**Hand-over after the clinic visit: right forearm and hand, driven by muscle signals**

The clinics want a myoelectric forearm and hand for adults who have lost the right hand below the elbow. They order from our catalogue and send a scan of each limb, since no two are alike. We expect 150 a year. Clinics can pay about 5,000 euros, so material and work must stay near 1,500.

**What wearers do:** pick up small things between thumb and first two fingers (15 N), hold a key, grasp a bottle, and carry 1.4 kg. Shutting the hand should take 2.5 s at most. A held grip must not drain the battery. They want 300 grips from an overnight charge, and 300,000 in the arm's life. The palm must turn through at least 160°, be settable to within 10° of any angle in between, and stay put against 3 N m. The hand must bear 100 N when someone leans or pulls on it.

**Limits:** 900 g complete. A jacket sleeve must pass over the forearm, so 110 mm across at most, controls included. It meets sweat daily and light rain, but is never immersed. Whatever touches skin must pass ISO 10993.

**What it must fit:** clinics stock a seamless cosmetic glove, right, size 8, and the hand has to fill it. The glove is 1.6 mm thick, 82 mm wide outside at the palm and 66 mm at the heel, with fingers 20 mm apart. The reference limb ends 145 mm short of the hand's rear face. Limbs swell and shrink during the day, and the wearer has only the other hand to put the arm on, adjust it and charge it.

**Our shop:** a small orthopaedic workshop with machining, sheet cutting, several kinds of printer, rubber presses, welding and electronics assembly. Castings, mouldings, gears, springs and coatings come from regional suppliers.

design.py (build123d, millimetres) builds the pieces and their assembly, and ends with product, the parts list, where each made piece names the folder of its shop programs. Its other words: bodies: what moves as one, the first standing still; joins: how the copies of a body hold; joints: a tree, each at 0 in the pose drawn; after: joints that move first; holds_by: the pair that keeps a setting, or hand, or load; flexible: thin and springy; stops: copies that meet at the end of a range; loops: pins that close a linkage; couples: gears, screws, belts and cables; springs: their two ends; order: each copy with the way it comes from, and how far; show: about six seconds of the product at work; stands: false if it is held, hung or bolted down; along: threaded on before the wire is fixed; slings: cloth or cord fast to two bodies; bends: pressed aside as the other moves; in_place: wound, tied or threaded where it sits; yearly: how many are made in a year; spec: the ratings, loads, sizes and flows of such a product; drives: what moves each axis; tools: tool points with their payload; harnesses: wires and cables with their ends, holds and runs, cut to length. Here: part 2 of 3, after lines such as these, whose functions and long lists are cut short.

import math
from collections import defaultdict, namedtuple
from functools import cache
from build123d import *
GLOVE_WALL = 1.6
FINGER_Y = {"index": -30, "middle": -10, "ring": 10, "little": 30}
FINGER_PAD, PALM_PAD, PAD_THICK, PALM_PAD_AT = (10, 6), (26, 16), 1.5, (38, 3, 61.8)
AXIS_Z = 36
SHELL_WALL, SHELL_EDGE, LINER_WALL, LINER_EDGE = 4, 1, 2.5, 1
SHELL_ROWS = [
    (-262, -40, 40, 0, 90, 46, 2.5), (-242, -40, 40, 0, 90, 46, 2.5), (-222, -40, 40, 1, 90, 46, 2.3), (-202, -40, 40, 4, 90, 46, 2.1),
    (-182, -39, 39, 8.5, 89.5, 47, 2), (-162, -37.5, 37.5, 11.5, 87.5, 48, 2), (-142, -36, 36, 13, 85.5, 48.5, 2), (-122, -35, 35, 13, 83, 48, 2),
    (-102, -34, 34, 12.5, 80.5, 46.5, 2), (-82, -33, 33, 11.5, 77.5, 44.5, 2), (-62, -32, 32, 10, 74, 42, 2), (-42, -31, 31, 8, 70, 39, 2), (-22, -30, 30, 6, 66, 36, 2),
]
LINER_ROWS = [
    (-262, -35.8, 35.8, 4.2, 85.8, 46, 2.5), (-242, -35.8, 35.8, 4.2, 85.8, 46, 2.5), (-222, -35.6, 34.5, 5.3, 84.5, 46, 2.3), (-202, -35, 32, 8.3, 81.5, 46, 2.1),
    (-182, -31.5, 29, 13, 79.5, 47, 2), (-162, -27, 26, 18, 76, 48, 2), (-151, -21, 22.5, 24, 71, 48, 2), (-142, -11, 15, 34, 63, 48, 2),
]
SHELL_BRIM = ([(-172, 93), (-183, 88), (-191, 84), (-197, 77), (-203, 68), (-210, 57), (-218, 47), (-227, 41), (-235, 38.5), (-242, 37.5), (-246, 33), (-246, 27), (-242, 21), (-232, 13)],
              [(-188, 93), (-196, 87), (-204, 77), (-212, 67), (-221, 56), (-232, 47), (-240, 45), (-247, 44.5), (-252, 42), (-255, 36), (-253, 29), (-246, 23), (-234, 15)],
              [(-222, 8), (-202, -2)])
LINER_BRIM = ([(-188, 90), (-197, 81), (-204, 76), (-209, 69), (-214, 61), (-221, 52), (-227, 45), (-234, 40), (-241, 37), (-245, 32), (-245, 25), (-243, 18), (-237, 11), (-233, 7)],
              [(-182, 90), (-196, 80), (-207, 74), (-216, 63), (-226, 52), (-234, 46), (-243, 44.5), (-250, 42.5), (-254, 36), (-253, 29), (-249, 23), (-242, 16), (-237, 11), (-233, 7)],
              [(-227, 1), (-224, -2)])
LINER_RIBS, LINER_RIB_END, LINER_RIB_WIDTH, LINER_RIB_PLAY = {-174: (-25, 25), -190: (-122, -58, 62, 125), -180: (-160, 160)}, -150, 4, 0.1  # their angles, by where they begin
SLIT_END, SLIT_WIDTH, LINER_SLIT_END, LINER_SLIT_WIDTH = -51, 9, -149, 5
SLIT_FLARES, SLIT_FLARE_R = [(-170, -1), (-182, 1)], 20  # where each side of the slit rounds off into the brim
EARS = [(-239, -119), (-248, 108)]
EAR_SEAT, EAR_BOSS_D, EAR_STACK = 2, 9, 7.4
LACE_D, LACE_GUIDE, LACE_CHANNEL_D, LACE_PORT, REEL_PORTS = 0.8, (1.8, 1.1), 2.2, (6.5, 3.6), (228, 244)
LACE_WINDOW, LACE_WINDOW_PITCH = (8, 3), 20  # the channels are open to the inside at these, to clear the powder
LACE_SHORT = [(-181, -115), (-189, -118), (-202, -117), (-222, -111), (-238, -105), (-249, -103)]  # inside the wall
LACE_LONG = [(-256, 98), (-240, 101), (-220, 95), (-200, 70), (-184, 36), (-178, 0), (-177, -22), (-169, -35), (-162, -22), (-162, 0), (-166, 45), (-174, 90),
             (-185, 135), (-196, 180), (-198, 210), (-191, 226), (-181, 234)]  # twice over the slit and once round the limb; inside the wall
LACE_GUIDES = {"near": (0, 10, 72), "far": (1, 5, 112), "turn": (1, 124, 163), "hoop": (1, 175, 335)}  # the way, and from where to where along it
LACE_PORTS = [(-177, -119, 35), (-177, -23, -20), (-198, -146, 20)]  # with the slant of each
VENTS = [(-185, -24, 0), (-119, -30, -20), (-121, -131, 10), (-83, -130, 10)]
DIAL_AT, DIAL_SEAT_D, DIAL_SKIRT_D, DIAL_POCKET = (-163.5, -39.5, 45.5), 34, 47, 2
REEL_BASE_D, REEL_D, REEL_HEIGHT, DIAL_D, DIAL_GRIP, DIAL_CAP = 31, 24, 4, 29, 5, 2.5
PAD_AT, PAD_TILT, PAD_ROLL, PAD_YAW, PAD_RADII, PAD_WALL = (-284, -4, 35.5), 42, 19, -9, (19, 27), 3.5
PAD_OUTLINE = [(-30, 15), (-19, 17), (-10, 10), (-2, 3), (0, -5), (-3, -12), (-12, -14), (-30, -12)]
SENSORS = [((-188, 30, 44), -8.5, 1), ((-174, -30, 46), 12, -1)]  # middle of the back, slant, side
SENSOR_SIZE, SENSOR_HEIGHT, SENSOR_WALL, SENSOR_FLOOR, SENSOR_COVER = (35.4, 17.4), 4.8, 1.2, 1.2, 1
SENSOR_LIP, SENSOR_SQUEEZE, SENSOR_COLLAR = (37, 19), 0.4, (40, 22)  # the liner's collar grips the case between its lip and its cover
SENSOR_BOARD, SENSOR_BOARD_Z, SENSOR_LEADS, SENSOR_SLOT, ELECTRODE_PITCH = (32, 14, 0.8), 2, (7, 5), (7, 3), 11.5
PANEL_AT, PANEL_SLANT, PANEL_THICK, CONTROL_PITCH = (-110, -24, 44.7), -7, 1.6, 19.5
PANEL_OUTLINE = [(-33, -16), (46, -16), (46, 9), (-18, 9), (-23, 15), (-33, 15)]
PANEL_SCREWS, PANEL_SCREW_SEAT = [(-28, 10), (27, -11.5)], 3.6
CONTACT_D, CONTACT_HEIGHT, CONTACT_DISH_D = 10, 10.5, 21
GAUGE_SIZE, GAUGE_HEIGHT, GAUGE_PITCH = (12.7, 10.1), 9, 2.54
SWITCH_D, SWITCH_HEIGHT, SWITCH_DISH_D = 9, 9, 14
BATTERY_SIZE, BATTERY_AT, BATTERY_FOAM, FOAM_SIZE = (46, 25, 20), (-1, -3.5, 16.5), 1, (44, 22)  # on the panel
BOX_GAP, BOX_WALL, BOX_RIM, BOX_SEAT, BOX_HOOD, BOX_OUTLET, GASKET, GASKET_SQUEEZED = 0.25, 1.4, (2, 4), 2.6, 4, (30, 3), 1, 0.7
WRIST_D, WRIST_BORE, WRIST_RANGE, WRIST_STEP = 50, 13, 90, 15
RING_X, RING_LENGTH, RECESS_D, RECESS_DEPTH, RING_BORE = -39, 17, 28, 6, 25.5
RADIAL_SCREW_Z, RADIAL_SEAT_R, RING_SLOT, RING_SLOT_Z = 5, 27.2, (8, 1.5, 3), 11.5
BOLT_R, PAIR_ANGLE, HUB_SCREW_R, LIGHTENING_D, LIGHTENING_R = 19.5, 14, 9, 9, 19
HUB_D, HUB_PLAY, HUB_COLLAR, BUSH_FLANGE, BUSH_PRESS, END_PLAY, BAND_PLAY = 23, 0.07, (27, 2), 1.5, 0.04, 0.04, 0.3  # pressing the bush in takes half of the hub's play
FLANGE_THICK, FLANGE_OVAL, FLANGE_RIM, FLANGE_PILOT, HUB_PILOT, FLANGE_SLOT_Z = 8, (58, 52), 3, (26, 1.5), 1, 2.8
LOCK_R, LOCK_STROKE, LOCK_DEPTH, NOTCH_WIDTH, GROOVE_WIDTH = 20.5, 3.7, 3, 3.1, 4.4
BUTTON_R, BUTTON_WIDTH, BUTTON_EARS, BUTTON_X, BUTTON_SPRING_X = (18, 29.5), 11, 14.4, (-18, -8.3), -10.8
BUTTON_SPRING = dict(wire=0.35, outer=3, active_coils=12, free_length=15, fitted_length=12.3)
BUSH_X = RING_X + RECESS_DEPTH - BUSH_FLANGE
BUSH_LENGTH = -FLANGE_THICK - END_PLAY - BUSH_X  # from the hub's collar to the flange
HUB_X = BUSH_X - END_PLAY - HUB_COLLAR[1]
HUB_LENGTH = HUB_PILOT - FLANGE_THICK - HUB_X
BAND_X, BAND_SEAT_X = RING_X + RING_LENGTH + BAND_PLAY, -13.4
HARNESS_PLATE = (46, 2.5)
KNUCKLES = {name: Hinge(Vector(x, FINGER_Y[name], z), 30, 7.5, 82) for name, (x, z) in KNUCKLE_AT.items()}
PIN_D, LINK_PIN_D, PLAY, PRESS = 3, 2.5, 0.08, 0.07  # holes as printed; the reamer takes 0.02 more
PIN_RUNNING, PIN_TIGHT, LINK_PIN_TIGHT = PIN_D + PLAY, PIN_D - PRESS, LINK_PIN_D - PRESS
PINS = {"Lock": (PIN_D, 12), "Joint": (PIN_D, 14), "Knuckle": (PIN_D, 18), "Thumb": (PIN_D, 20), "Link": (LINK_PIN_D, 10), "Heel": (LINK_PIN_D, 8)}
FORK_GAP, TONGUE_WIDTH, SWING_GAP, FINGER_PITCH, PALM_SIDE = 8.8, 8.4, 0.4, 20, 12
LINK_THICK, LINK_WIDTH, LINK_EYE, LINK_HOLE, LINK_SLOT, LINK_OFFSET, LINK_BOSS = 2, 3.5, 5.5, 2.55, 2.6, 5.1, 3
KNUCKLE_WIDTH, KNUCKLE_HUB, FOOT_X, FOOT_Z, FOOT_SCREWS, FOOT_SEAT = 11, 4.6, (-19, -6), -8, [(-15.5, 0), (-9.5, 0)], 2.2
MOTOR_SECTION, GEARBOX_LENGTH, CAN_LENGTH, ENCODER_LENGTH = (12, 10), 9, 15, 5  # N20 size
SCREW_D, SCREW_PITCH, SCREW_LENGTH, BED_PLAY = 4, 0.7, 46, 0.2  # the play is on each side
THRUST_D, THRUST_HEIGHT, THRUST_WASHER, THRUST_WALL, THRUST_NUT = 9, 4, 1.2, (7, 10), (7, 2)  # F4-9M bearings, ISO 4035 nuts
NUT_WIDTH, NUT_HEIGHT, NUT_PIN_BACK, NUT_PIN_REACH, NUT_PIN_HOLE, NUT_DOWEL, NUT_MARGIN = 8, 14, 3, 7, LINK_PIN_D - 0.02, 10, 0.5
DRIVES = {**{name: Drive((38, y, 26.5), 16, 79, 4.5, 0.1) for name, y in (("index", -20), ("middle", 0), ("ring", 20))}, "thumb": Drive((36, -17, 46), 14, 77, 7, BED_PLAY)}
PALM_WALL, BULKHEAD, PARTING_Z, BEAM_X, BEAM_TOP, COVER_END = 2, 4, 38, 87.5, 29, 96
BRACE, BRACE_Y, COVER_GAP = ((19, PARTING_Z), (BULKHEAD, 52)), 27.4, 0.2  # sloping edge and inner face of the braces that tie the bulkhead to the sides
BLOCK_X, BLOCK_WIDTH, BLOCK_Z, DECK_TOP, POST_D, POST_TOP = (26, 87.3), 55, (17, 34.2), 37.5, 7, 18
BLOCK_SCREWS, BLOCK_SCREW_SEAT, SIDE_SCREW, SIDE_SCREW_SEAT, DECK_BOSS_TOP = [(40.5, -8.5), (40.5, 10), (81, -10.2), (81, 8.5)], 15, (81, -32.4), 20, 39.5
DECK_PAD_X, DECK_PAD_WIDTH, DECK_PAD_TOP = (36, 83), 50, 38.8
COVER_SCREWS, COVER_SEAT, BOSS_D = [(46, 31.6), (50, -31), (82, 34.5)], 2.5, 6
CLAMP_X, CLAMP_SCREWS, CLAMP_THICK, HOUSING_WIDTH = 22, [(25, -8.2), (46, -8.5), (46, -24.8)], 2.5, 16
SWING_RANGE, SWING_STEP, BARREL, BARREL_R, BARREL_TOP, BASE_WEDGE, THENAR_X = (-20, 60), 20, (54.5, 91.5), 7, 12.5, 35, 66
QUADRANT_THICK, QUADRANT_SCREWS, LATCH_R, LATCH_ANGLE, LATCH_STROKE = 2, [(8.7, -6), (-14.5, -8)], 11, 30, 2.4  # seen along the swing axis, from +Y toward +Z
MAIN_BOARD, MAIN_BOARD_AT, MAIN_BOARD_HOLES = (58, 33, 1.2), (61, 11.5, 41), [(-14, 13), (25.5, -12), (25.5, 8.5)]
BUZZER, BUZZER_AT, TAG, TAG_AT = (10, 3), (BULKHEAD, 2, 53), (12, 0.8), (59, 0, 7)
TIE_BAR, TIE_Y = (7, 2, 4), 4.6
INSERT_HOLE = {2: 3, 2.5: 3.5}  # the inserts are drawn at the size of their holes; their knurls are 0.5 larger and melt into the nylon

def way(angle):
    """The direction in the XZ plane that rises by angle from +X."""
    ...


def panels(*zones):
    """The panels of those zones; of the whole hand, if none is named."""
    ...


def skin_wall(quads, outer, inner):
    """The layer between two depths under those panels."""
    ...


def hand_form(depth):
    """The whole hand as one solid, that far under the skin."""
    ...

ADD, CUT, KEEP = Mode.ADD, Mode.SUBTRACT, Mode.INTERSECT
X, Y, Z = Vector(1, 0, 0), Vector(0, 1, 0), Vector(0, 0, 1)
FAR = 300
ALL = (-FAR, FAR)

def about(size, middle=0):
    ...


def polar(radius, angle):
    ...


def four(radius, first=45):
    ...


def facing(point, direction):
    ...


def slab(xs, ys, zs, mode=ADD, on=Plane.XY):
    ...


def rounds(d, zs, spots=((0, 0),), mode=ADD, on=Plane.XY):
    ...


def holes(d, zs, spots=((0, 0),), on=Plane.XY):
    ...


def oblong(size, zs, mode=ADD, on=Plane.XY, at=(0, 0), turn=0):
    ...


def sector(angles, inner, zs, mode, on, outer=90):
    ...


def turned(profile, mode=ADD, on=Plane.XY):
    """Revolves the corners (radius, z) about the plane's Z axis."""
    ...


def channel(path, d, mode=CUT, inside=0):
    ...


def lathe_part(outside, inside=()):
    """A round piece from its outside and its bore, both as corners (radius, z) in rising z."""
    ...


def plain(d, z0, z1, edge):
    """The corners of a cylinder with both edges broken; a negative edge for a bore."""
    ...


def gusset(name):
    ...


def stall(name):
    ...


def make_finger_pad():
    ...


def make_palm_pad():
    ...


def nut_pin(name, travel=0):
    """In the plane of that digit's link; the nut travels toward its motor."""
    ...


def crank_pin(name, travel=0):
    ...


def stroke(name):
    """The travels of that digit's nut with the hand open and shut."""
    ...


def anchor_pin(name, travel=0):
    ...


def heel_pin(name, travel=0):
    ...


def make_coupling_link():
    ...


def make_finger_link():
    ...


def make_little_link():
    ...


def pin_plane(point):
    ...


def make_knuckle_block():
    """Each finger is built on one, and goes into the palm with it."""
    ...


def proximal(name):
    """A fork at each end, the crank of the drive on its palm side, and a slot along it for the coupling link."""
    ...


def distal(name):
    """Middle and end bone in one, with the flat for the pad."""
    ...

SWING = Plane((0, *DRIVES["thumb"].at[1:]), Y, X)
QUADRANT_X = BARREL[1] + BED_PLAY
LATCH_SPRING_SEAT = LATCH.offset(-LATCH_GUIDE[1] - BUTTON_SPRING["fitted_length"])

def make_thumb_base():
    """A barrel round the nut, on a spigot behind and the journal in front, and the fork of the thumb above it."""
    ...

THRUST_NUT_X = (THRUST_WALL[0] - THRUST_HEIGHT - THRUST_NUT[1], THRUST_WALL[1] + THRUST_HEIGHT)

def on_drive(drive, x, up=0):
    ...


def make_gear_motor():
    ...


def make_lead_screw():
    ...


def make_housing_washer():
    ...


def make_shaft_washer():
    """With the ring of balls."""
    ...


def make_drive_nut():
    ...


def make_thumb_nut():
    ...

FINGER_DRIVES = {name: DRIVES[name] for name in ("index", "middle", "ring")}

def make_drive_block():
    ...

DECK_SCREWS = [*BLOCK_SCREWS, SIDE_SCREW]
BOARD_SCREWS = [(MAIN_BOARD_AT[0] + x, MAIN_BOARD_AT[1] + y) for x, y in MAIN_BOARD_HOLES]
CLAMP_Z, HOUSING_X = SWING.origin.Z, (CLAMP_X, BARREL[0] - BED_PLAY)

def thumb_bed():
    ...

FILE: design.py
def make_deck():
    """Closes the three finger drives, and carries the thumb's drive, both its bearings and the main board."""
    with BuildPart() as deck:
        slab((BLOCK_X[0], QUADRANT_X), about(BLOCK_WIDTH), (BLOCK_Z[1], DECK_TOP))
        slab(DECK_PAD_X, about(DECK_PAD_WIDTH), (DECK_TOP, DECK_PAD_TOP))  # thicker where the nuts bear up against it
        for drive in FINGER_DRIVES.values():
            slab((-11, -1), about(7), (MOTOR_SECTION[1] / 2 + BED_PLAY, BLOCK_Z[1] - drive.at[2]), on=Plane(drive.at))
        slab(HOUSING_X, about(HOUSING_WIDTH, SWING.origin.Y), (BLOCK_Z[1], CLAMP_Z))
        rounds(BOSS_D - 0.5, (BLOCK_Z[1], CLAMP_Z), CLAMP_SCREWS)
        rounds(BOSS_D + 0.6, (BLOCK_Z[1], DECK_BOSS_TOP), DECK_SCREWS)
        slab((SIDE_SCREW[0] - 12, QUADRANT_X), (SIDE_SCREW[1] - 1, 0), (BLOCK_Z[1], DECK_TOP))
        for y, z in QUADRANT_SCREWS:  # two posts for the quadrant, each tied to a screw of the deck
            slab(about(BOSS_D, y), (BLOCK_Z[1] - CLAMP_Z, z), (QUADRANT_X - 8, QUADRANT_X), on=SWING)
        rounds(BOSS_D, (QUADRANT_X - 8, QUADRANT_X), QUADRANT_SCREWS, on=SWING)
        holes(2 * (BARREL_R + SWING_GAP), (HOUSING_X[1], QUADRANT_X), on=SWING)
        thumb_bed()
        for name, h in KNUCKLES.items():  # the links rise under its front edge
            start = nut_pin(name, stroke(name)[1] * 0.75)
            slab((0, 30), (-5, LINK_WIDTH / 2 + SWING_GAP), about(LINK_SLOT + SWING_GAP), CUT, Plane(start, crank_pin(name, stroke(name)[1] / 2) - nut_pin(name, stroke(name)[1] / 2), -Y))
        rounds(BOSS_D - 0.5, (BLOCK_Z[1], MAIN_BOARD_AT[2]), BOARD_SCREWS)
        holes(INSERT_HOLE[2], (MAIN_BOARD_AT[2] - 5, MAIN_BOARD_AT[2]), BOARD_SCREWS)
        holes(INSERT_HOLE[2], (CLAMP_Z - 5.5, CLAMP_Z), CLAMP_SCREWS)
        holes(INSERT_HOLE[2.5], (QUADRANT_X - 5.5, QUADRANT_X), QUADRANT_SCREWS, SWING)
        holes(2.9, (BLOCK_Z[1], DECK_TOP), DECK_SCREWS)
        holes(INSERT_HOLE[2.5], (DECK_BOSS_TOP - 4, DECK_BOSS_TOP), DECK_SCREWS)  # the screws draw these inserts against a shoulder
        holes(INSERT_HOLE[2.5] + 1, (DECK_BOSS_TOP, CLAMP_Z), DECK_SCREWS)
    return deck.part


def make_motor_clamp():
    """The upper half of the thumb drive's housing."""
    with BuildPart() as clamp:
        slab(HOUSING_X, about(HOUSING_WIDTH, SWING.origin.Y), (CLAMP_Z, CLAMP_Z + HOUSING_WIDTH / 2 + 0.5))
        chamfer(clamp.edges().filter_by(Axis.X).group_by(Axis.Z)[-1], 3)
        rounds(BOSS_D - 0.5, (CLAMP_Z, CLAMP_Z + CLAMP_THICK), CLAMP_SCREWS)
        thumb_bed()
        holes(2.4, ALL, CLAMP_SCREWS)
        holes(4.2, (CLAMP_Z + CLAMP_THICK, FAR), CLAMP_SCREWS)
    return clamp.part


def make_main_board():
    with BuildPart() as board:
        with BuildSketch():
            Rectangle(*MAIN_BOARD[:2])
        extrude(amount=MAIN_BOARD[2])
        holes(2.2, (0, MAIN_BOARD[2]), MAIN_BOARD_HOLES)
    return board.part


# ---------------------------------------------------------------- palm
WRIST = Plane((0, 0, AXIS_Z), Z, X)


def cover_bosses(zs):
    with BuildPart() as bosses:
        rounds(BOSS_D + 0.6, zs, COVER_SCREWS)
        for x, y in COVER_SCREWS:
            slab(about(BOSS_D - 1, x), about(6, y + math.copysign(3, y)), zs)
        add(hand_form(GLOVE_WALL + PALM_WALL / 2), mode=KEEP)
    return bosses.part


def palm_room():
    with BuildPart() as room:
        add(hand_form(GLOVE_WALL + PALM_WALL))
        with BuildSketch(Plane.XZ):
            Polygon((BULKHEAD, -10), (BEAM_X + 6, -10), (BEAM_X + 6, BEAM_TOP - 10), (BEAM_X, BEAM_TOP - 4), (BEAM_X, BEAM_TOP),
                    (COVER_END + 1, BEAM_TOP), (COVER_END + 1, 56), (BULKHEAD + 10, 56), (BULKHEAD + 10, 80), (BULKHEAD, 80), align=None)
        extrude(amount=60, both=True, mode=KEEP)
        with BuildSketch():
            Polygon((0, BRACE_Y), (BLOCK_X[0] - 4, BRACE_Y), (BLOCK_X[0] + 16, BRACE_Y + 10), (0, BRACE_Y + 10), align=None)
            mirror(about=Plane.XZ)
        extrude(amount=80, both=True, mode=CUT)
        with BuildSketch():  # posts under the drive block, and their ribs
            with Locations(*DECK_SCREWS):
                Circle(POST_D / 2 + 0.8)
            with Locations(*[(BEAM_X / 2, y) for _, y in BLOCK_SCREWS[:2]]):
                Rectangle(BEAM_X + 2, PALM_WALL)
        extrude(amount=BLOCK_Z[0] - 0.5, mode=CUT)
        oblong((16, BOSS_D + 0.6), (0, BLOCK_Z[1]), CUT, at=(SIDE_SCREW[0], SIDE_SCREW[1] - 4.7), turn=90)
        holes(TAG[0] + 2, (0, TAG_AT[2]), [TAG_AT[:2]])
    return room.part


KNUCKLE_SCREWS = [h.at + Vector(x, y, FOOT_Z) for h in KNUCKLES.values() for x, y in FOOT_SCREWS]


def make_palm_frame():
    with BuildPart() as frame:
        add(hand_form(GLOVE_WALL))
        with BuildSketch(Plane.XZ):
            Polygon((0, -10), (126, -10), (126, BEAM_TOP), (COVER_END, BEAM_TOP), (COVER_END, PARTING_Z), *BRACE, (BULKHEAD, 80), (0, 80), align=None)
        extrude(amount=60, both=True, mode=KEEP)
        for name, width in (("ring", (-FINGER_PITCH / 2, 60)), ("little", (-20, FINGER_PITCH / 2))):
            holes(2 * (KNUCKLES[name].radius + SWING_GAP), width, on=pin_plane(KNUCKLES[name].at))
            sector((-110, 90), 0, width, CUT, pin_plane(KNUCKLES[name].at))
        add(palm_room(), mode=CUT)
        for h in KNUCKLES.values():  # the grip draws each knuckle block against the back of its pocket
            slab((FOOT_X[0], 0), about(KNUCKLE_WIDTH + BED_PLAY), (FOOT_Z, 0), CUT, Plane(h.at))
            holes(2.9, (-30, 0), FOOT_SCREWS, Plane(h.at))
            holes(5.1, (-30, FOOT_Z - FOOT_SEAT), FOOT_SCREWS, Plane(h.at))
        rounds(POST_D, (BLOCK_Z[0] - 0.5, POST_TOP), BLOCK_SCREWS)
        holes(2.9, (0, BLOCK_Z[1]), DECK_SCREWS)
        holes(5, (0, BLOCK_SCREW_SEAT), BLOCK_SCREWS)
        holes(5, (0, SIDE_SCREW_SEAT), [SIDE_SCREW])
        holes(BOSS_D + 1.2, (BLOCK_Z[1], FAR), [SIDE_SCREW])
        slab((BLOCK_X[0] - 0.5, BLOCK_X[0] + 10), about(BLOCK_WIDTH + 2 * BED_PLAY), (BLOCK_Z[0] + 1, FAR), CUT)
        add(cover_bosses((PARTING_Z - 7, PARTING_Z)))
        holes(INSERT_HOLE[2], (PARTING_Z - 5.5, PARTING_Z), COVER_SCREWS)
        holes(WRIST_BORE, (0, BULKHEAD), on=WRIST)
        holes(FLANGE_PILOT[0] + 0.2, (0, FLANGE_PILOT[1] + 0.2), on=WRIST)
        rounds(9, (BULKHEAD, BULKHEAD + 2), four(BOLT_R), on=WRIST)
        with BuildSketch(WRIST.offset(BULKHEAD)):  # the wrist is bolted through the bulkhead, into captive nuts
            with Locations(*four(BOLT_R)):
                RegularPolygon(2.85, 6, major_radius=False, rotation=30)
        extrude(amount=2, mode=CUT)
        holes(3.4, (0, BULKHEAD), four(BOLT_R), WRIST)
        slab((BULKHEAD, BULKHEAD + TIE_BAR[0]), about(TIE_BAR[1], WRIST_BORE / 2 + 1.2), about(TIE_BAR[2], AXIS_Z))
    return frame.part


def make_palm_cover():
    with BuildPart() as cover:
        add(skin_wall(panels("palm", "ring root", "little root"), GLOVE_WALL, GLOVE_WALL + PALM_WALL))
        with BuildSketch(Plane.XY.offset(PARTING_Z)) as plan:  # open where the thumb swings
            Polygon((BULKHEAD + COVER_GAP, -50), (54, -50), (54, -24), (52, -18), (52, 3), (COVER_END, 3), (COVER_END, 50), (BULKHEAD + COVER_GAP, 50), align=None)
        extrude(amount=40, mode=KEEP)
        with BuildSketch(Plane.XZ):
            with Locations((1 + 2 * COVER_GAP, -1)):
                Polygon((0, PARTING_Z), *BRACE, (0, BRACE[1][1] + BULKHEAD), align=None)
        extrude(amount=60, both=True, mode=CUT)
        add(cover_bosses((PARTING_Z, PARTING_Z + COVER_SEAT)))
        holes(2.4, (PARTING_Z, PARTING_Z + COVER_SEAT), COVER_SCREWS)
        holes(4.2, (PARTING_Z + COVER_SEAT, 80), COVER_SCREWS)
        seat = Plane(PALM_PAD_AT)
        oblong([v + 3 for v in PALM_PAD], (-1.5, 0.4), on=seat)
        oblong([v + 0.6 for v in PALM_PAD], (0, 5), CUT, seat)
    return cover.part


# ---------------------------------------------------------------- wrist; Z runs toward the hand
RING = (plain(WRIST_D, 0, RING_LENGTH, 0.5),
        [*plain(RECESS_D, 0, RECESS_DEPTH, -0.5)[:2], (RECESS_D / 2, RECESS_DEPTH), *plain(RING_BORE, RECESS_DEPTH, RING_LENGTH, -0.3)[:2], (RING_BORE / 2, RING_LENGTH)])
BUSH = ([*plain(RECESS_D - 0.2, 0, BUSH_FLANGE, 0.2), ((RING_BORE + BUSH_PRESS) / 2, BUSH_FLANGE), *plain(RING_BORE + BUSH_PRESS, 0, BUSH_LENGTH, 0.3)[2:]], plain(HUB_D, 0, BUSH_LENGTH, -0.3))
HUB = ([*plain(HUB_COLLAR[0], 0, HUB_COLLAR[1], 0.2), ((HUB_D - HUB_PLAY) / 2, HUB_COLLAR[1]), *plain(HUB_D - HUB_PLAY, 0, HUB_LENGTH, 0.4)[2:]], plain(WRIST_BORE, 0, HUB_LENGTH, -0.3))
FLANGE = ([*plain(WRIST_D, 0, FLANGE_THICK, 0.4)[:2], (WRIST_D / 2, FLANGE_THICK - FLANGE_RIM), (FLANGE_OVAL[0] / 2 + 0.5, FLANGE_THICK - FLANGE_RIM), (FLANGE_OVAL[0] / 2 + 0.5, FLANGE_THICK),
           (FLANGE_PILOT[0] / 2, FLANGE_THICK), *plain(FLANGE_PILOT[0], 0, FLANGE_THICK + FLANGE_PILOT[1], 0.4)[2:]],
          [(HUB_D / 2, 0), (HUB_D / 2, HUB_PILOT), (WRIST_BORE / 2, HUB_PILOT), *plain(WRIST_BORE, 0, FLANGE_THICK + FLANGE_PILOT[1], -0.3)[2:]])
RING_TURN = 45
NOTCH_ANGLES = [a - RING_TURN for a in range(-WRIST_RANGE, WRIST_RANGE + 1, WRIST_STEP)]
LIGHTENING_HOLES = four(LIGHTENING_R, 0)[1:]
PAIR_ANGLES = [side + a for side in (90, 270) for a in (-PAIR_ANGLE, PAIR_ANGLE)]


def wrist_side(angle):
    x, y = polar(1, angle)
    return Plane((x * WRIST_D / 2, y * WRIST_D / 2, 0), (-y, x, 0), (x, y, 0))


def make_wrist_ring():
    with BuildPart() as ring:
        add(lathe_part(*RING))
        with BuildSketch(Plane.XY.offset(RING_LENGTH)):  # the lock pin rests in a notch, and runs in the groove while the button is down
            SlotArc(Edge.make_circle(LOCK_R - LOCK_STROKE, start_angle=NOTCH_ANGLES[0], end_angle=NOTCH_ANGLES[-1]), GROOVE_WIDTH)
            with PolarLocations(LOCK_R - LOCK_STROKE / 2 + 0.15, len(NOTCH_ANGLES), NOTCH_ANGLES[0], 2 * WRIST_RANGE, endpoint=True):
                SlotCenterToCenter(LOCK_STROKE + 0.3, NOTCH_WIDTH)
        extrude(amount=-LOCK_DEPTH, mode=CUT)
        holes(3, (0, 7), [polar(BOLT_R, a - RING_TURN) for a in PAIR_ANGLES])
        holes(2.5, (7, 8.5), [polar(BOLT_R, a - RING_TURN) for a in PAIR_ANGLES])
        for side in map(wrist_side, range(0, 360, 90)):
            holes(3, (-7, 0), [(0, RADIAL_SCREW_Z)], side)
            holes(2.5, (-8.5, -7), [(0, RADIAL_SCREW_Z)], side)
            oblong(RING_SLOT[:2], (-RING_SLOT[2], 0), CUT, side, (0, RING_SLOT_Z))
    return ring.part


def make_wrist_bush():
    return lathe_part(*BUSH)


def make_wrist_hub():
    with BuildPart() as hub:
        add(lathe_part(*HUB))
        holes(2.7, (0, HUB_LENGTH), four(HUB_SCREW_R))
    return hub.part


def make_wrist_flange():
    with BuildPart() as flange:
        add(lathe_part(*FLANGE))
        oblong(FLANGE_OVAL, ALL, KEEP, turn=90)
        holes(3.4, ALL, four(BOLT_R))
        holes(LIGHTENING_D, (FLANGE_RIM, FAR), LIGHTENING_HOLES)
        holes(2.5, ALL, four(HUB_SCREW_R))
        oblong(RING_SLOT[:2], (-RING_SLOT[2], 0), CUT, wrist_side(-RING_TURN), (0, FLANGE_SLOT_Z))
    return flange.part


def make_wrist_band():
    pocket = (BUTTON_X[0] - 0.3, -FLANGE_THICK)
    with BuildPart() as band:
        turned(plain(WRIST_D, BAND_X, -FLANGE_THICK, 0.4) + plain(RING_BORE + 0.5, BAND_X, -FLANGE_THICK, -0.2)[::-1])
        slab((BUTTON_R[0] - LOCK_STROKE, LOCK_R), about(BUTTON_EARS + 0.6), pocket, CUT)
        slab((LOCK_R, WRIST_D), about(BUTTON_WIDTH + 0.5), pocket, CUT)
        oblong((LOCK_STROKE + PIN_D + 1, PIN_D + 0.3), (BAND_X, pocket[0]), CUT, at=(LOCK_R - LOCK_STROKE / 2, 0))
        holes(3.4, ALL, four(BOLT_R))
        holes(LIGHTENING_D, ALL, LIGHTENING_HOLES)
        holes(6.2, (BAND_X, BAND_SEAT_X), four(BOLT_R))
    return band.part


LOCK_PIN_X = RING_X + RING_LENGTH - LOCK_DEPTH + 0.5
BUTTON_SPRING_SEAT = Vector(BUTTON_SPRING_X, 0, AXIS_Z + BUTTON_R[0] - LOCK_STROKE)


def make_wrist_button():
    with BuildPart() as button:
        slab(BUTTON_R, about(BUTTON_WIDTH), BUTTON_X)
        fillet(button.faces().sort_by(Axis.X)[-1].edges(), 2)
        slab((BUTTON_R[0], LOCK_R), about(BUTTON_EARS), BUTTON_X)
        holes(PIN_TIGHT, (BUTTON_X[0], BUTTON_SPRING_X), [(LOCK_R, 0)])
        holes(BUTTON_SPRING["outer"] + 0.4, (0, BUTTON_R[0] - LOCK_STROKE + BUTTON_SPRING["fitted_length"]), [(0, BUTTON_SPRING_X)], Plane.YZ)
    return button.part


def make_button_spring():
    return tube(BUTTON_SPRING["outer"], BUTTON_SPRING["outer"] - 2 * BUTTON_SPRING["wire"], 0, BUTTON_SPRING["fitted_length"])


# ---------------------------------------------------------------- socket
def section_point(row, angle, depth):
    x, y0, y1, z0, z1, mid, full = row
    up, across = polar(1, angle)
    high, power = (z1 - mid, 2) if up > 0 else (mid - z0, full)
    reach = (abs(across) ** power + abs(up) ** power) ** (-1 / power)
    return Vector(x, (y0 + y1) / 2 + ((y1 - y0) / 2 - depth) * across * reach, mid + (high - depth) * up * reach)


def socket_form(rows, depth):
    return Solid.make_loft([Wire([Edge.make_spline([section_point(row, 15 * k, depth) for k in range(24)], periodic=True, parameters=list(range(25)))]) for row in rows])


def on_shell(x, angle, depth=0):
    a, b = next((a, b) for a, b in zip(SHELL_ROWS, SHELL_ROWS[1:]) if x <= b[0])
    return section_point([u + (v - u) * (x - a[0]) / (b[0] - a[0]) for u, v in zip(a, b)], angle, depth)


def shell_plane(x, angle):
    """Tangent to the shell, with Z outward."""
    along, around = on_shell(x + 1, angle) - on_shell(x - 1, angle), on_shell(x, angle + 1) - on_shell(x, angle - 1)
    return Plane(on_shell(x, angle), along, along.cross(around))


@cache
def lace_ways():
    """From the reel's rim to the near ear, and from the far ear back to the reel's rim."""
    short, long = ([on_shell(*place, SHELL_WALL / 2) for place in places] for places in (LACE_SHORT, LACE_LONG))
    first, second = ([DIAL.from_local_coords((*polar(REEL_BASE_D / 2 + out, angle), z)) for out, z in ((0.1, -0.6), (2.6, -2.8))] for angle in REEL_PORTS)
    return Edge.make_spline(first + short), Edge.make_spline(long + second[::-1])


def lace_windows():
    """Planes on the lace's ways, with X along them and Z toward the limb."""
    spots = [(path @ (s / path.length), path % (s / path.length)) for path in lace_ways() for s in range(LACE_WINDOW_PITCH + 4, int(path.length) - 14, LACE_WINDOW_PITCH)]
    return [Plane(p, along, along.cross(Vector(0, -p.Y, SHELL_ROWS[3][5] - p.Z)).cross(along)) for p, along in spots]


def trim_brim(piece, near, far, under):
    """Cuts the brim, and gives its edges."""
    for points, side in ((near, 1), (far, -1)):
        with BuildSketch(Plane.XZ) as waste:
            with BuildLine():
                Spline(*points, under[0], tangents=[Vector(points[1]) - Vector(points[0]), Vector(under[1]) - Vector(under[0])])
                Polyline(*under, (-FAR, under[1][1]), (-FAR, points[0][1]), points[0])
            make_face()
        extrude(waste.sketch, 60, dir=-Y * side, mode=CUT)
    return [e for face in piece.faces().filter_by(GeomType.EXTRUSION) for e in face.edges() if e.length > 100]


PANEL = Plane(PANEL_AT, way(PANEL_SLANT), Y)
DIAL = Plane(DIAL_AT, X, -Y)
RADIALS = [facing((RING_X + RADIAL_SCREW_Z, y * RADIAL_SEAT_R, AXIS_Z + z * RADIAL_SEAT_R), (0, y, z)) for y, z in four(1)]
EAR_PLANES = [shell_plane(*ear) for ear in EARS]


def control(step):
    """On the panel's outer face, with Z outward: -1 the charging contact, 0 the gauge, 1 the switch."""
    return Plane(PANEL.origin + PANEL.x_dir * step * CONTROL_PITCH, PANEL.x_dir, -Y)


def panel_rim(grow, zs, mode, on=Plane.XY):
    """The panel board's outline, that much larger."""
    with BuildSketch(on.offset(zs[0])) as outline:
        Polygon(*PANEL_OUTLINE, align=None)
        offset(amount=grow)
    extrude(outline.sketch, zs[1] - zs[0], dir=on.z_dir, mode=mode)


def shell_room():
    with BuildPart() as room:
        add(socket_form(SHELL_ROWS, SHELL_WALL))
        slab((RING_X, 0), ALL, ALL, CUT)
        holes(8, (-15, 0), PANEL_SCREWS, PANEL)  # bosses under the panel board
        extrude(PANEL.offset(BOX_SEAT) * gasket_outline(), 18, dir=-Y, mode=CUT)  # a wall round it, which the battery box closes
    return room.part

def make_shell():
    with BuildPart() as shell:
        add(socket_form(SHELL_ROWS, 0))
        with BuildSketch(Plane(DIAL.origin, X, Z)):  # the dial's seat blends into the wall
            with BuildLine():
                skirt = ThreePointArc((DIAL_SEAT_D / 2, 0), (DIAL_SEAT_D / 2 + 3, 4.5), (DIAL_SKIRT_D / 2, 11.5))
                Polyline(skirt @ 1, (DIAL_SKIRT_D / 2, 16), (0, 16), (0, 0), skirt @ 0)
            make_face()
        revolve(axis=Axis(DIAL.origin, Y))
        add(shell_room(), mode=CUT)
        oblong((FAR, SLIT_WIDTH), (60, 100), CUT, at=(SLIT_END - FAR / 2, 0))
        chamfer(trim_brim(shell, *SHELL_BRIM), SHELL_EDGE)
        for x, side in SLIT_FLARES:
            with BuildSketch(Plane.XY.offset(70)):
                with Locations((x - SLIT_FLARE_R / 2, side * SLIT_FLARE_R / 3)):
                    Rectangle(SLIT_FLARE_R, SLIT_FLARE_R / 2)
                with Locations((x, side * (SLIT_WIDTH / 2 + SLIT_FLARE_R - 0.1))):
                    Circle(SLIT_FLARE_R, mode=CUT)
            extrude(amount=30, mode=CUT)
        turned([(0, RING_X), (WRIST_D / 2 + 0.15, RING_X), *plain(WRIST_D + 0.3, RING_X, RING_X + RING_LENGTH, -0.8)[2:], (0, RING_X + RING_LENGTH)], CUT, WRIST)
        for plane in RADIALS:
            turned([(0, -4), (1.7, -4), (1.7, 0), (3.2, 0), (3.2, 8), (0, 8)], CUT, plane)
        for plane in EAR_PLANES:
            turned([(0, -6), (2.1, -6), (2.1, -3.3), (1.4, -3.3), (1.4, -EAR_SEAT), (2.8, -EAR_SEAT), (2.8, 2), (0, 2)], CUT, plane)
        holes(REEL_BASE_D + 0.2, (-DIAL_POCKET, 1), on=DIAL)
        for step, d, height, dish in ((-1, CONTACT_D, CONTACT_HEIGHT, CONTACT_DISH_D), (1, SWITCH_D, SWITCH_HEIGHT, SWITCH_DISH_D)):
            turned([(0, 0), (d / 2 + 0.2, 0), (d / 2 + 0.2, height - 1.8), (d / 2 + 1, height - 1.8), (dish / 2 + 1, height + 0.9), (dish / 2 + 1, 15), (0, 15)], CUT, control(step))
        slab(about(GAUGE_SIZE[0] + 0.4), about(GAUGE_SIZE[1] + 0.4), (0, 15), CUT, control(0))
        with BuildSketch(control(0).offset(GAUGE_HEIGHT - 1)):
            RectangleRounded(GAUGE_SIZE[0] + 1.4, GAUGE_SIZE[1] + 1.4, 1)
        extrude(amount=4, taper=-35, mode=CUT)
        panel_rim(BOX_RIM[0] - 0.05, (0, BOX_SEAT), CUT, PANEL)
        holes(2.9, (-15, 0), PANEL_SCREWS, PANEL)
        holes(4.9, (-15, -PANEL_SCREW_SEAT), PANEL_SCREWS, PANEL)
        for places, depth in ((LACE_PORTS, SHELL_WALL - 1.4), (VENTS, SHELL_WALL + 1)):
            for x, angle, slant in places:
                oblong(LACE_PORT, (-depth, 3), CUT, shell_plane(x, angle), turn=slant)
        for path in lace_ways():
            channel(path, LACE_CHANNEL_D)
        with BuildSketch(*lace_windows()):
            SlotOverall(*LACE_WINDOW)
        extrude(amount=SHELL_WALL, mode=CUT)
        holes(3.6, (-DIAL_POCKET - 0.5, 1), [polar(REEL_BASE_D / 2 - 0.5, angle) for angle in REEL_PORTS], DIAL)
    return shell.part


def sensor_plane(at, slant, side):
    """On the face that meets the skin, with Z outward."""
    along = Vector(*polar(1, slant), 0)
    return Plane(at, along, Z.cross(along) * side).offset(-SENSOR_HEIGHT)


SENSOR_PLANES = [sensor_plane(*sensor) for sensor in SENSORS]
ELECTRODE_SPOTS = [(k * ELECTRODE_PITCH, 0) for k in (-1, 0, 1)]


def liner_core(depth):
    """What lies that far under the liner's outside."""
    with BuildPart() as core:
        add(socket_form(LINER_ROWS, depth))
        slab((LINER_ROWS[-1][0] - depth, 0), ALL, ALL, CUT)
    return core.part


def liner_ribs():
    """They stand on the slit part of the liner, beside each sensor, and pass the shell's squeeze on to the limb"""
    with BuildPart() as ribs:
        for x, angles in LINER_RIBS.items():
            with BuildSketch(Plane((x, 0, LINER_ROWS[-1][5]), Z, X)):
                for angle in angles:
                    with Locations(polar(30, -angle)):
                        Rectangle(40, LINER_RIB_WIDTH, rotation=-angle)
            extrude(amount=LINER_RIB_END - x)
        add(socket_form(SHELL_ROWS, SHELL_WALL + LINER_RIB_PLAY), mode=KEEP)
    return ribs.part


@cache
def liner_cup():
    with BuildPart() as cup:
        add(socket_form(LINER_ROWS, 0))
        add(liner_ribs())
        add(liner_core(LINER_WALL), mode=CUT)
        oblong((FAR, LINER_SLIT_WIDTH), (60, 100), CUT, at=(LINER_SLIT_END - FAR / 2, 0))
        for plane in SENSOR_PLANES:
            oblong(SENSOR_COLLAR, (SENSOR_FLOOR, SENSOR_HEIGHT), ADD, plane)
            oblong([v - SENSOR_SQUEEZE for v in SENSOR_SIZE], (-3, 9), CUT, plane)
            for span in ((-3, SENSOR_FLOOR), (SENSOR_HEIGHT, 9)):
                oblong(SENSOR_LIP, span, CUT, plane)
    return cup.part


def liner_half(keep, ear):
    """One side, with its rounded brim and the boss for its ear's nut."""
    with BuildPart() as half:
        add(liner_cup())
        split(bisect_by=Plane.XZ, keep=keep)
        fillet(trim_brim(half, *LINER_BRIM), LINER_EDGE)
        rounds(EAR_BOSS_D, (-EAR_STACK, 1.6 - EAR_STACK), on=ear)
        holes(4.2, (-10, 0), on=ear)
    return half.part


def make_liner():
    with BuildPart() as liner:
        add(list(map(liner_half, (Keep.TOP, Keep.BOTTOM), EAR_PLANES)))
    return liner.part


PAD = Plane(Pos(PAD_AT) * Rot(0, 0, PAD_YAW) * Rot(PAD_ROLL, 0, 0) * Rot(0, -PAD_TILT, 0))


def pad_lace_way():
    deep, wide = (r - PAD_WALL / 2 for r in PAD_RADII)
    return Edge.make_spline([(-deep * c, wide * s, 1 + 4 * c) for c, s in (polar(1, a) for a in range(-90, 91, 30))])


def pad_form():
    with BuildPart() as pad:
        with BuildSketch():
            Ellipse(*PAD_RADII)
            Ellipse(*(r - PAD_WALL for r in PAD_RADII), mode=CUT)
        extrude(amount=25, both=True)
        with BuildSketch(Plane.XZ):
            with BuildLine():
                Spline(*PAD_OUTLINE)
                Line(PAD_OUTLINE[-1], PAD_OUTLINE[0])
            make_face()
        extrude(amount=40, both=True, mode=KEEP)
        fillet([e for e in pad.edges() if e.length > 12], 1)
        for share in (0.34, 0.66):  # the mould holds the guide here
            along = pad_lace_way() % share
            oblong((4, 2.4), (-0.3, 3), CUT, Plane(pad_lace_way() @ share, along, along.cross(Z)))
    return pad.part


def make_elbow_pad():
    """A soft saddle, moulded round its lace guide; it opens out behind the arm, above the elbow."""
    with BuildPart() as pad:
        add(pad_form())
        channel(pad_lace_way(), LACE_GUIDE[0])
    return pad.part


def lace_guide(path):
    with BuildPart() as guide:
        channel(path, LACE_GUIDE[0], ADD, LACE_GUIDE[1])
    return guide.part


def shell_guide(name):
    number, start, end = LACE_GUIDES[name]
    path = lace_ways()[number]
    return lace_guide(path.trim(start / path.length, end / path.length))


def make_near_guide():
    return shell_guide("near")


def make_far_guide():
    return shell_guide("far")


def make_turn_guide():
    return shell_guide("turn")


def make_hoop_guide():
    return shell_guide("hoop")


def make_pad_guide():
    return lace_guide(pad_lace_way())


def make_lace():
    """From the reel through the near ear, round the elbow pad, and through the far ear and round the shell back to the reel."""
    def span(a, b):
        return Edge.make_spline([a @ 1, b @ 0], [a % 1, b % 0])

    (near, far), saddle = lace_ways(), pad_lace_way().moved(PAD.location)
    with BuildPart() as lace:
        channel(Wire([near, span(near, saddle), saddle, span(saddle, far), far]), LACE_D, ADD)
    return lace.part


EAR_NUT = ([(2.9, -1), (3.5, -0.4), (3.5, 0), (2, 0), *plain(4, 0, 4.1, 0.2)[2:]], [(1.25, -1), (1.25, 4.1)])
ELECTRODE = ([(2.5, -1.5), (3.5, -1.1), (4, -0.5), (4, 0), (1, 0), *plain(2, 0, 4.6, 0.3)[2:]], ())


def make_ear_nut():
    return lathe_part(*EAR_NUT)


def make_electrode():
    return lathe_part(*ELECTRODE)


def make_sensor_case():
    with BuildPart() as case:
        oblong(SENSOR_LIP, (0, SENSOR_FLOOR))
        fillet(case.edges().group_by(Axis.Z)[0], 1)
        oblong(SENSOR_SIZE, (SENSOR_FLOOR, SENSOR_HEIGHT))
        oblong([v - 2 * SENSOR_WALL for v in SENSOR_SIZE], (SENSOR_FLOOR, SENSOR_HEIGHT), CUT)
        oblong(SENSOR_SLOT, (SENSOR_FLOOR - 0.35, SENSOR_FLOOR), CUT, at=SENSOR_LEADS)  # room for the solder
        rounds(5, (SENSOR_FLOOR, SENSOR_BOARD_Z), ELECTRODE_SPOTS)
        holes(2.3, (0, SENSOR_BOARD_Z), ELECTRODE_SPOTS)
    return case.part


def make_sensor_cover():
    with BuildPart() as cover:
        oblong(SENSOR_LIP, (0, SENSOR_COVER))
        oblong(SENSOR_SLOT, (0, SENSOR_COVER), CUT, at=SENSOR_LEADS)  # the case is potted full with silicone through the leads' slot
    return cover.part


def make_sensor_board():
    with BuildPart() as board:
        oblong(SENSOR_BOARD[:2], (0, SENSOR_BOARD[2]))
        holes(2.2, (0, SENSOR_BOARD[2]), ELECTRODE_SPOTS)
    return board.part


def make_panel_board():
    with BuildPart() as board:
        with BuildSketch():
            Polygon(*PANEL_OUTLINE, align=None)
        extrude(amount=PANEL_THICK)
        holes(2.7, (0, PANEL_THICK), PANEL_SCREWS)
    return board.part


BOX_FLOOR = BATTERY_AT[2] + BATTERY_SIZE[2] / 2 + BATTERY_FOAM


def make_battery_box():
    """Holds the pack, and shuts it and the panel board off from the slit and the limb"""
    step, flange = BATTERY_AT[0] - BATTERY_SIZE[0] / 2 - 1, BOX_SEAT + GASKET_SQUEEZED
    with BuildPart() as room:
        panel_rim(BOX_GAP, (0, BOX_FLOOR), ADD)
        slab((-FAR, step), ALL, (BOX_HOOD, FAR), CUT)
        holes(7, (PANEL_THICK, FAR), PANEL_SCREWS)
        slab(about(3, PANEL_SCREWS[1][0]), (-FAR, PANEL_SCREWS[1][1]), (BOX_HOOD, FAR), CUT)
    with BuildPart() as box:
        panel_rim(BOX_GAP + BOX_WALL, (0.4, BOX_FLOOR + BOX_WALL), ADD)
        chamfer(box.edges().group_by(Axis.Z)[0], 0.5)
        slab((-FAR, step - BOX_WALL), ALL, (BOX_HOOD + BOX_WALL, FAR), CUT)
        panel_rim(BOX_RIM[1], (flange, BOX_HOOD + BOX_WALL), ADD)
        rounds(7, (PANEL_THICK, PANEL_THICK + 7), PANEL_SCREWS[:1])
        add(room.part, mode=CUT)
        holes(INSERT_HOLE[2.5], (PANEL_THICK, PANEL_THICK + 5.6), PANEL_SCREWS)
        holes(4, (BOX_HOOD, FAR), [BOX_OUTLET])  # the supply lead is potted in here
    return box.part


def gasket_outline():
    with BuildSketch() as outline:
        board = Polygon(*PANEL_OUTLINE, align=None, mode=Mode.PRIVATE)
        offset(board, BOX_RIM[1], mode=ADD)
        offset(board, BOX_RIM[0], mode=CUT)
    return outline.sketch


def make_box_gasket():
    with BuildPart() as gasket:
        extrude(gasket_outline(), GASKET)
    return gasket.part


def make_harness_plate():
    """Covers the back of the wrist, and takes the tie of its harness"""
    foot = RING_X - HARNESS_PLATE[1]
    with BuildPart() as plate:
        rounds(HARNESS_PLATE[0], (foot, RING_X), on=WRIST)
        holes(WRIST_BORE, (foot, RING_X), on=WRIST)
        holes(RECESS_D, (RING_X - 0.8, RING_X), on=WRIST)
        holes(3.4, (foot, RING_X), [polar(BOLT_R, a) for a in PAIR_ANGLES], WRIST)
        slab((foot - TIE_BAR[0], foot), about(TIE_BAR[1], -WRIST_BORE / 2 - 1.2), about(TIE_BAR[2], AXIS_Z))
    return plate.part


def make_battery_foam():
    with BuildPart() as foam:
        oblong(FOAM_SIZE, (0, BATTERY_FOAM))
    return foam.part


# ---------------------------------------------------------------- bought parts
def make_battery():
    with BuildPart() as pack:
        Box(*BATTERY_SIZE)
        fillet(pack.edges().filter_by(Axis.X), 2)
    return pack.part


def make_reel():
    with BuildPart() as reel:
        turned([(0, -DIAL_POCKET), (REEL_BASE_D / 2, -DIAL_POCKET), (REEL_BASE_D / 2, 0.6), (REEL_D / 2 + 1, 1.6), (REEL_D / 2, REEL_HEIGHT), (3, REEL_HEIGHT), (3, REEL_HEIGHT + 3), (0, REEL_HEIGHT + 3)])
        rounds(3, (0, 2), [polar(REEL_BASE_D / 2 - 1.8, a) for a in (140, 320)])  # rivets of the bayonet
    return reel.part


def make_dial():
    with BuildPart() as dial:
        rounds(DIAL_D, (0.1, DIAL_GRIP))
        fillet(dial.edges().filter_by(GeomType.CIRCLE), 1.2)
        holes(1.6, (0, DIAL_GRIP), [polar(DIAL_D / 2 + 0.4, a + 5) for a in range(0, 360, 10)])
        holes(6.1, (0, 3.1))
    return dial.part


def make_dial_cap():
    with BuildPart() as cap:
        with BuildSketch() as outline:
            RegularPolygon(10, 3, major_radius=False, rotation=42)
            Circle(DIAL_D / 2 - 1, mode=KEEP)
            fillet(outline.vertices(), 2)
        extrude(amount=DIAL_CAP)
        chamfer(cap.edges().group_by(Axis.Z)[-1], 1.5)
    return cap.part


def make_charging_contact():
    top = CONTACT_HEIGHT
    with BuildPart() as contact:
        turned([(0, 0), *plain(CONTACT_D, 0, top, 0.3), (2.4, top), (2.4, top - 1), (0.9, top - 1), (0.9, top - 0.2), (0, top - 0.2)])
    return contact.part


def make_gauge():
    with BuildPart() as gauge:
        slab(*map(about, GAUGE_SIZE), (0, GAUGE_HEIGHT))
        with BuildSketch(Plane.XY.offset(GAUGE_HEIGHT)):
            with GridLocations(GAUGE_PITCH, 0, 5, 1):
                Rectangle(1.7, 5)
        extrude(amount=-0.4, mode=CUT)
    return gauge.part


def make_power_switch():
    top = SWITCH_HEIGHT
    with BuildPart() as switch:
        turned([(0, 0), *plain(SWITCH_D, 0, top, 0.5), (3.4, top), (3.4, top - 0.6), (2.8, top - 0.6), (2.8, top), (2.5, top + 0.3), (0, top + 0.3)])
    return switch.part


def tube(outside, bore, z0, z1):
    with BuildPart() as piece:
        rounds(outside, (z0, z1))
        if bore:
            holes(bore, (z0, z1))
    return piece.part


def make_insert(d):
    return tube(INSERT_HOLE[d], d, -4, 0)


CAP_HEADS, BUTTON_HEADS = {2: (3.8, 2, 1.5), 2.5: (4.5, 2.5, 2), 3: (5.5, 3, 2.5)}, {2.5: (4.7, 1.4, 1.5), 3: (5.7, 1.65, 2), 4: (7.6, 2.2, 2.5)}  # ISO 4762, ISO 7380


def make_screw(d, length, button=False):
    across, high, key = (BUTTON_HEADS if button else CAP_HEADS)[d]
    r = across / 2
    head = [(r, 0.15 * high), (0.91 * r, 0.4 * high), (0.42 * r, high)] if button else [(r, 0.9 * high), (0.92 * r, high)]
    with BuildPart() as screw:
        turned([(0, -length), *plain(d, -length, 0, 0.12 * d)[:2], (d / 2, 0), (r, 0), *head, (0, high)])
        with BuildSketch(Plane.XY.offset(high)):
            RegularPolygon(key / 2, 6, major_radius=False)
        extrude(amount=-0.55 * high, mode=CUT)
    return screw.part


def make_pin(d, length):
    return lathe_part(plain(d, 0, length, d / 10))


def make_nut(d, across, high, collar=0):
    with BuildPart() as nut:
        with BuildSketch():
            RegularPolygon(across / 2, 6, major_radius=False, rotation=30)
        extrude(amount=high)
        rounds(across - 0.2, (0, high + collar))
        holes(d, ALL)
    return nut.part


# ---------------------------------------------------------------- the pieces of each digit
def make_index_proximal():
    return proximal("index")


def make_index_distal():
    return distal("index")


def make_index_gusset():
    return gusset("index")


def make_index_stall():
    return stall("index")


def make_middle_proximal():
    return proximal("middle")


def make_middle_distal():
    return distal("middle")


def make_middle_gusset():
    return gusset("middle")


def make_middle_stall():
    return stall("middle")


def make_ring_proximal():
    return proximal("ring")


def make_ring_distal():
    return distal("ring")


def make_ring_gusset():
    return gusset("ring")


def make_ring_stall():
    return stall("ring")


def make_little_proximal():
    return proximal("little")


def make_little_distal():
    return distal("little")


def make_little_gusset():
    return gusset("little")


def make_little_stall():
    return stall("little")


def make_thumb_distal():
    return distal("thumb")


def make_thumb_gusset():
    return gusset("thumb")


def make_thumb_stall():
    return stall("thumb")


# ---------------------------------------------------------------- places
def along_x(point):
    return Plane(Vector(point), Y, X).location


def between(start, end):
    """The place of a link on its two pins."""
    return Plane(start, end - start, -Y).offset(-LINK_THICK / 2).location


def centred(kind, point):
    """The place of a pin, by its middle."""
    return pin_plane(point).offset(-PINS[kind][1] / 2).location


def in_nut(name, length):
    """The place of a nut's dowel, which stands out toward -Y."""
    drive = DRIVES[name]
    return pin_plane((drive.pin_x, drive.at[1], drive.at[2] + drive.pin_rise)).offset(NUT_PIN_REACH - length).location


FINGERS = list(FINGER_Y)
DIGITS = [*FINGERS, "thumb"]
ON_WRIST, ON_PANEL, HEAD_DOWN = WRIST.location, PANEL.location, Rot(180, 0, 0)
ON_SENSORS = [plane.location for plane in SENSOR_PLANES]
THRUST_PLACES = [facing(on_drive(d, x), X * side).location for d in DRIVES.values() for x, side in zip(THRUST_WALL, (-1, 1))]

if __name__ == "__main__":
    motor, screw, nut, thrust_nut = make_gear_motor(), make_lead_screw(), make_drive_nut(), make_nut(SCREW_D, *THRUST_NUT)
    housing_washer, shaft_washer, spring = make_housing_washer(), make_shaft_washer(), make_button_spring()
    knuckle_block, coupling_link, finger_link, finger_pad = make_knuckle_block(), make_coupling_link(), make_finger_link(), make_finger_pad()
    sensor_case, sensor_board, sensor_cover, electrode, electrode_nut = make_sensor_case(), make_sensor_board(), make_sensor_cover(), make_electrode(), make_nut(2, 4, 1.6)
    ear_nut, small_insert, large_insert, small_screw = make_ear_nut(), make_insert(2), make_insert(2.5), make_screw(2, 6)
    pins = {kind: make_pin(*size) for kind, size in PINS.items()}
    assembly = Compound(children=[
        make_shell(),  # Shell-1
        make_liner(),  # Liner-1
        PAD.location * make_elbow_pad(),  # Elbow pad-1
        PAD.location * make_pad_guide(),  # Pad guide-1
        make_near_guide(),  # Near guide-1
        make_far_guide(),  # Far guide-1
        make_turn_guide(),  # Turn guide-1
        make_hoop_guide(),  # Hoop guide-1
        make_lace(),  # Lace-1
        *[p.offset(-EAR_STACK).location * ear_nut for p in EAR_PLANES],  # Ear nut
        *[p.offset(-EAR_SEAT).location * make_screw(2.5, 5, True) for p in EAR_PLANES],  # Ear screw
        DIAL.location * make_reel(),  # Reel-1
        DIAL.offset(REEL_HEIGHT).location * make_dial(),  # Dial-1
        DIAL.offset(REEL_HEIGHT + DIAL_GRIP).location * make_dial_cap(),  # Dial cap-1
        *[place * sensor_case for place in ON_SENSORS],  # Sensor case
        *[place * Pos(0, 0, SENSOR_BOARD_Z) * sensor_board for place in ON_SENSORS],  # Sensor board
        *[place * Pos(0, 0, SENSOR_HEIGHT) * sensor_cover for place in ON_SENSORS],  # Sensor cover
        *[place * Pos(*spot) * electrode for place in ON_SENSORS for spot in ELECTRODE_SPOTS],  # Electrode
        *[place * Pos(*spot, SENSOR_BOARD_Z + SENSOR_BOARD[2]) * electrode_nut for place in ON_SENSORS for spot in ELECTRODE_SPOTS],  # Electrode nut
        ON_PANEL * make_panel_board(),  # Panel board-1
        control(-1).location * make_charging_contact(),  # Charging contact-1
        control(0).location * make_gauge(),  # Gauge-1
        control(1).location * make_power_switch(),  # Power switch-1
        ON_PANEL * make_battery_box(),  # Battery box-1
        ON_PANEL * Pos(0, 0, BOX_SEAT) * make_box_gasket(),  # Box gasket-1
        *[ON_PANEL * Pos(*spot, PANEL_THICK) * HEAD_DOWN * large_insert for spot in PANEL_SCREWS],  # Panel insert
        *[ON_PANEL * Pos(*spot, -PANEL_SCREW_SEAT) * HEAD_DOWN * make_screw(2.5, 10) for spot in PANEL_SCREWS],  # Panel screw
        ON_PANEL * Pos(*BATTERY_AT[:2], BOX_FLOOR - BATTERY_FOAM) * make_battery_foam(),  # Battery foam-1
        ON_PANEL * Pos(BATTERY_AT) * make_battery(),  # Battery-1
        make_harness_plate(),  # Harness plate-1
        *[ON_WRIST * Pos(*polar(BOLT_R, a), RING_X - HARNESS_PLATE[1]) * HEAD_DOWN * make_screw(3, 8) for a in PAIR_ANGLES],  # Plate screw
        ON_WRIST * Pos(0, 0, RING_X) * Rot(0, 0, RING_TURN) * make_wrist_ring(),  # Wrist ring-1
        *[p.location * make_screw(3, 8, True) for p in RADIALS],  # Radial screw
        ON_WRIST * Pos(0, 0, BUSH_X) * make_wrist_bush(),  # Wrist bush-1
        ON_WRIST * Pos(0, 0, HUB_X) * make_wrist_hub(),  # Wrist hub-1
        *[ON_WRIST * Pos(*spot, HUB_X) * HEAD_DOWN * make_screw(2.5, 35) for spot in four(HUB_SCREW_R)],  # Hub screw
        ON_WRIST * make_wrist_band(),  # Wrist band-1
        ON_WRIST * make_wrist_button(),  # Wrist button-1
        ON_WRIST * Pos(LOCK_R, 0, LOCK_PIN_X) * pins["Lock"],  # Lock pin-1
        *[place * spring for place in (Pos(BUTTON_SPRING_SEAT), LATCH_SPRING_SEAT.location)],  # Button spring
        ON_WRIST * Pos(0, 0, -FLANGE_THICK) * make_wrist_flange(),  # Wrist flange-1
        *[ON_WRIST * Pos(*spot, BAND_SEAT_X) * HEAD_DOWN * make_screw(3, 20) for spot in four(BOLT_R)],  # Flange screw
        *[ON_WRIST * Pos(*spot, BULKHEAD) * make_nut(3, 5.5, 2.4) for spot in four(BOLT_R)],  # Flange nut
        make_palm_frame(),  # Palm frame-1
        make_palm_cover(),  # Palm cover-1
        *[Pos(*spot, PARTING_Z) * small_insert for spot in COVER_SCREWS],  # Cover insert
        *[Pos(*spot, PARTING_Z + COVER_SEAT) * small_screw for spot in COVER_SCREWS],  # Cover screw
        Pos(PALM_PAD_AT) * make_palm_pad(),  # Palm pad-1
        Pos(TAG_AT) * tube(TAG[0], 0, 0, TAG[1]),  # NFC tag-1
        along_x(BUZZER_AT) * tube(BUZZER[0], 0, 0, BUZZER[1]),  # Vibration motor-1
        make_drive_block(),  # Drive block-1
        make_deck(),  # Deck-1
        *[Pos(*spot, DECK_BOSS_TOP) * large_insert for spot in DECK_SCREWS],  # Block insert
        *[Pos(*spot, BLOCK_SCREW_SEAT) * HEAD_DOWN * make_screw(2.5, 25) for spot in BLOCK_SCREWS],  # Block screw
        Pos(*SIDE_SCREW, SIDE_SCREW_SEAT) * HEAD_DOWN * make_screw(2.5, 20),  # Side screw-1
        *[Pos(d.at) * motor for d in DRIVES.values()],  # Gear motor
        *[along_x(d.at) * screw for d in DRIVES.values()],  # Lead screw
        *[place * housing_washer for place in THRUST_PLACES],  # Bearing housing washer
        *[place * shaft_washer for place in THRUST_PLACES],  # Bearing shaft washer
        *[along_x(on_drive(d, x)) * thrust_nut for d in DRIVES.values() for x in THRUST_NUT_X],  # Thrust nut
        *[along_x((d.pin_x + NUT_PIN_BACK - d.nut, *d.at[1:])) * nut for d in FINGER_DRIVES.values()],  # Drive nut
        SWING.offset(nut_pin("thumb").X + NUT_PIN_BACK - DRIVES["thumb"].nut).location * make_thumb_nut(),  # Thumb nut-1
        *[in_nut(n, NUT_DOWEL) * make_pin(LINK_PIN_D, NUT_DOWEL) for n in ("index", "middle", "thumb")],  # Nut dowel
        in_nut("ring", 2 * NUT_PIN_REACH) * make_pin(LINK_PIN_D, 2 * NUT_PIN_REACH),  # Twin dowel-1
        make_motor_clamp(),  # Motor clamp-1
        *[Pos(*spot, CLAMP_Z) * small_insert for spot in CLAMP_SCREWS],  # Clamp insert
        *[Pos(*spot, CLAMP_Z + CLAMP_THICK) * small_screw for spot in CLAMP_SCREWS],  # Clamp screw
        Pos(MAIN_BOARD_AT) * make_main_board(),  # Main board-1
        *[Pos(*spot, MAIN_BOARD_AT[2]) * small_insert for spot in BOARD_SCREWS],  # Board insert
        *[Pos(*spot, MAIN_BOARD_AT[2] + MAIN_BOARD[2]) * make_screw(2, 5) for spot in BOARD_SCREWS],  # Board screw
        *[Pos(h.at) * knuckle_block for h in KNUCKLES.values()],  # Knuckle block
        *[Pos(spot) * HEAD_DOWN * large_insert for spot in KNUCKLE_SCREWS],  # Knuckle insert
        *[Pos(spot - Z * FOOT_SEAT) * HEAD_DOWN * make_screw(2.5, 6, True) for spot in KNUCKLE_SCREWS],  # Knuckle screw
        make_index_proximal(),  # Index proximal-1
        make_middle_proximal(),  # Middle proximal-1
        make_ring_proximal(),  # Ring proximal-1
        make_little_proximal(),  # Little proximal-1
        make_index_distal(),  # Index distal-1
        make_middle_distal(),  # Middle distal-1
        make_ring_distal(),  # Ring distal-1
        make_little_distal(),  # Little distal-1
        make_thumb_base(),  # Thumb base-1
        make_thumb_distal(),  # Thumb distal-1
        *[between(anchor_pin(n), heel_pin(n)) * coupling_link for n in FINGERS],  # Coupling link
        *[between(nut_pin(n), crank_pin(n)) * finger_link for n in FINGERS[:3]],  # Finger link
        between(nut_pin("little"), crank_pin("little")) * make_little_link(),  # Little link-1
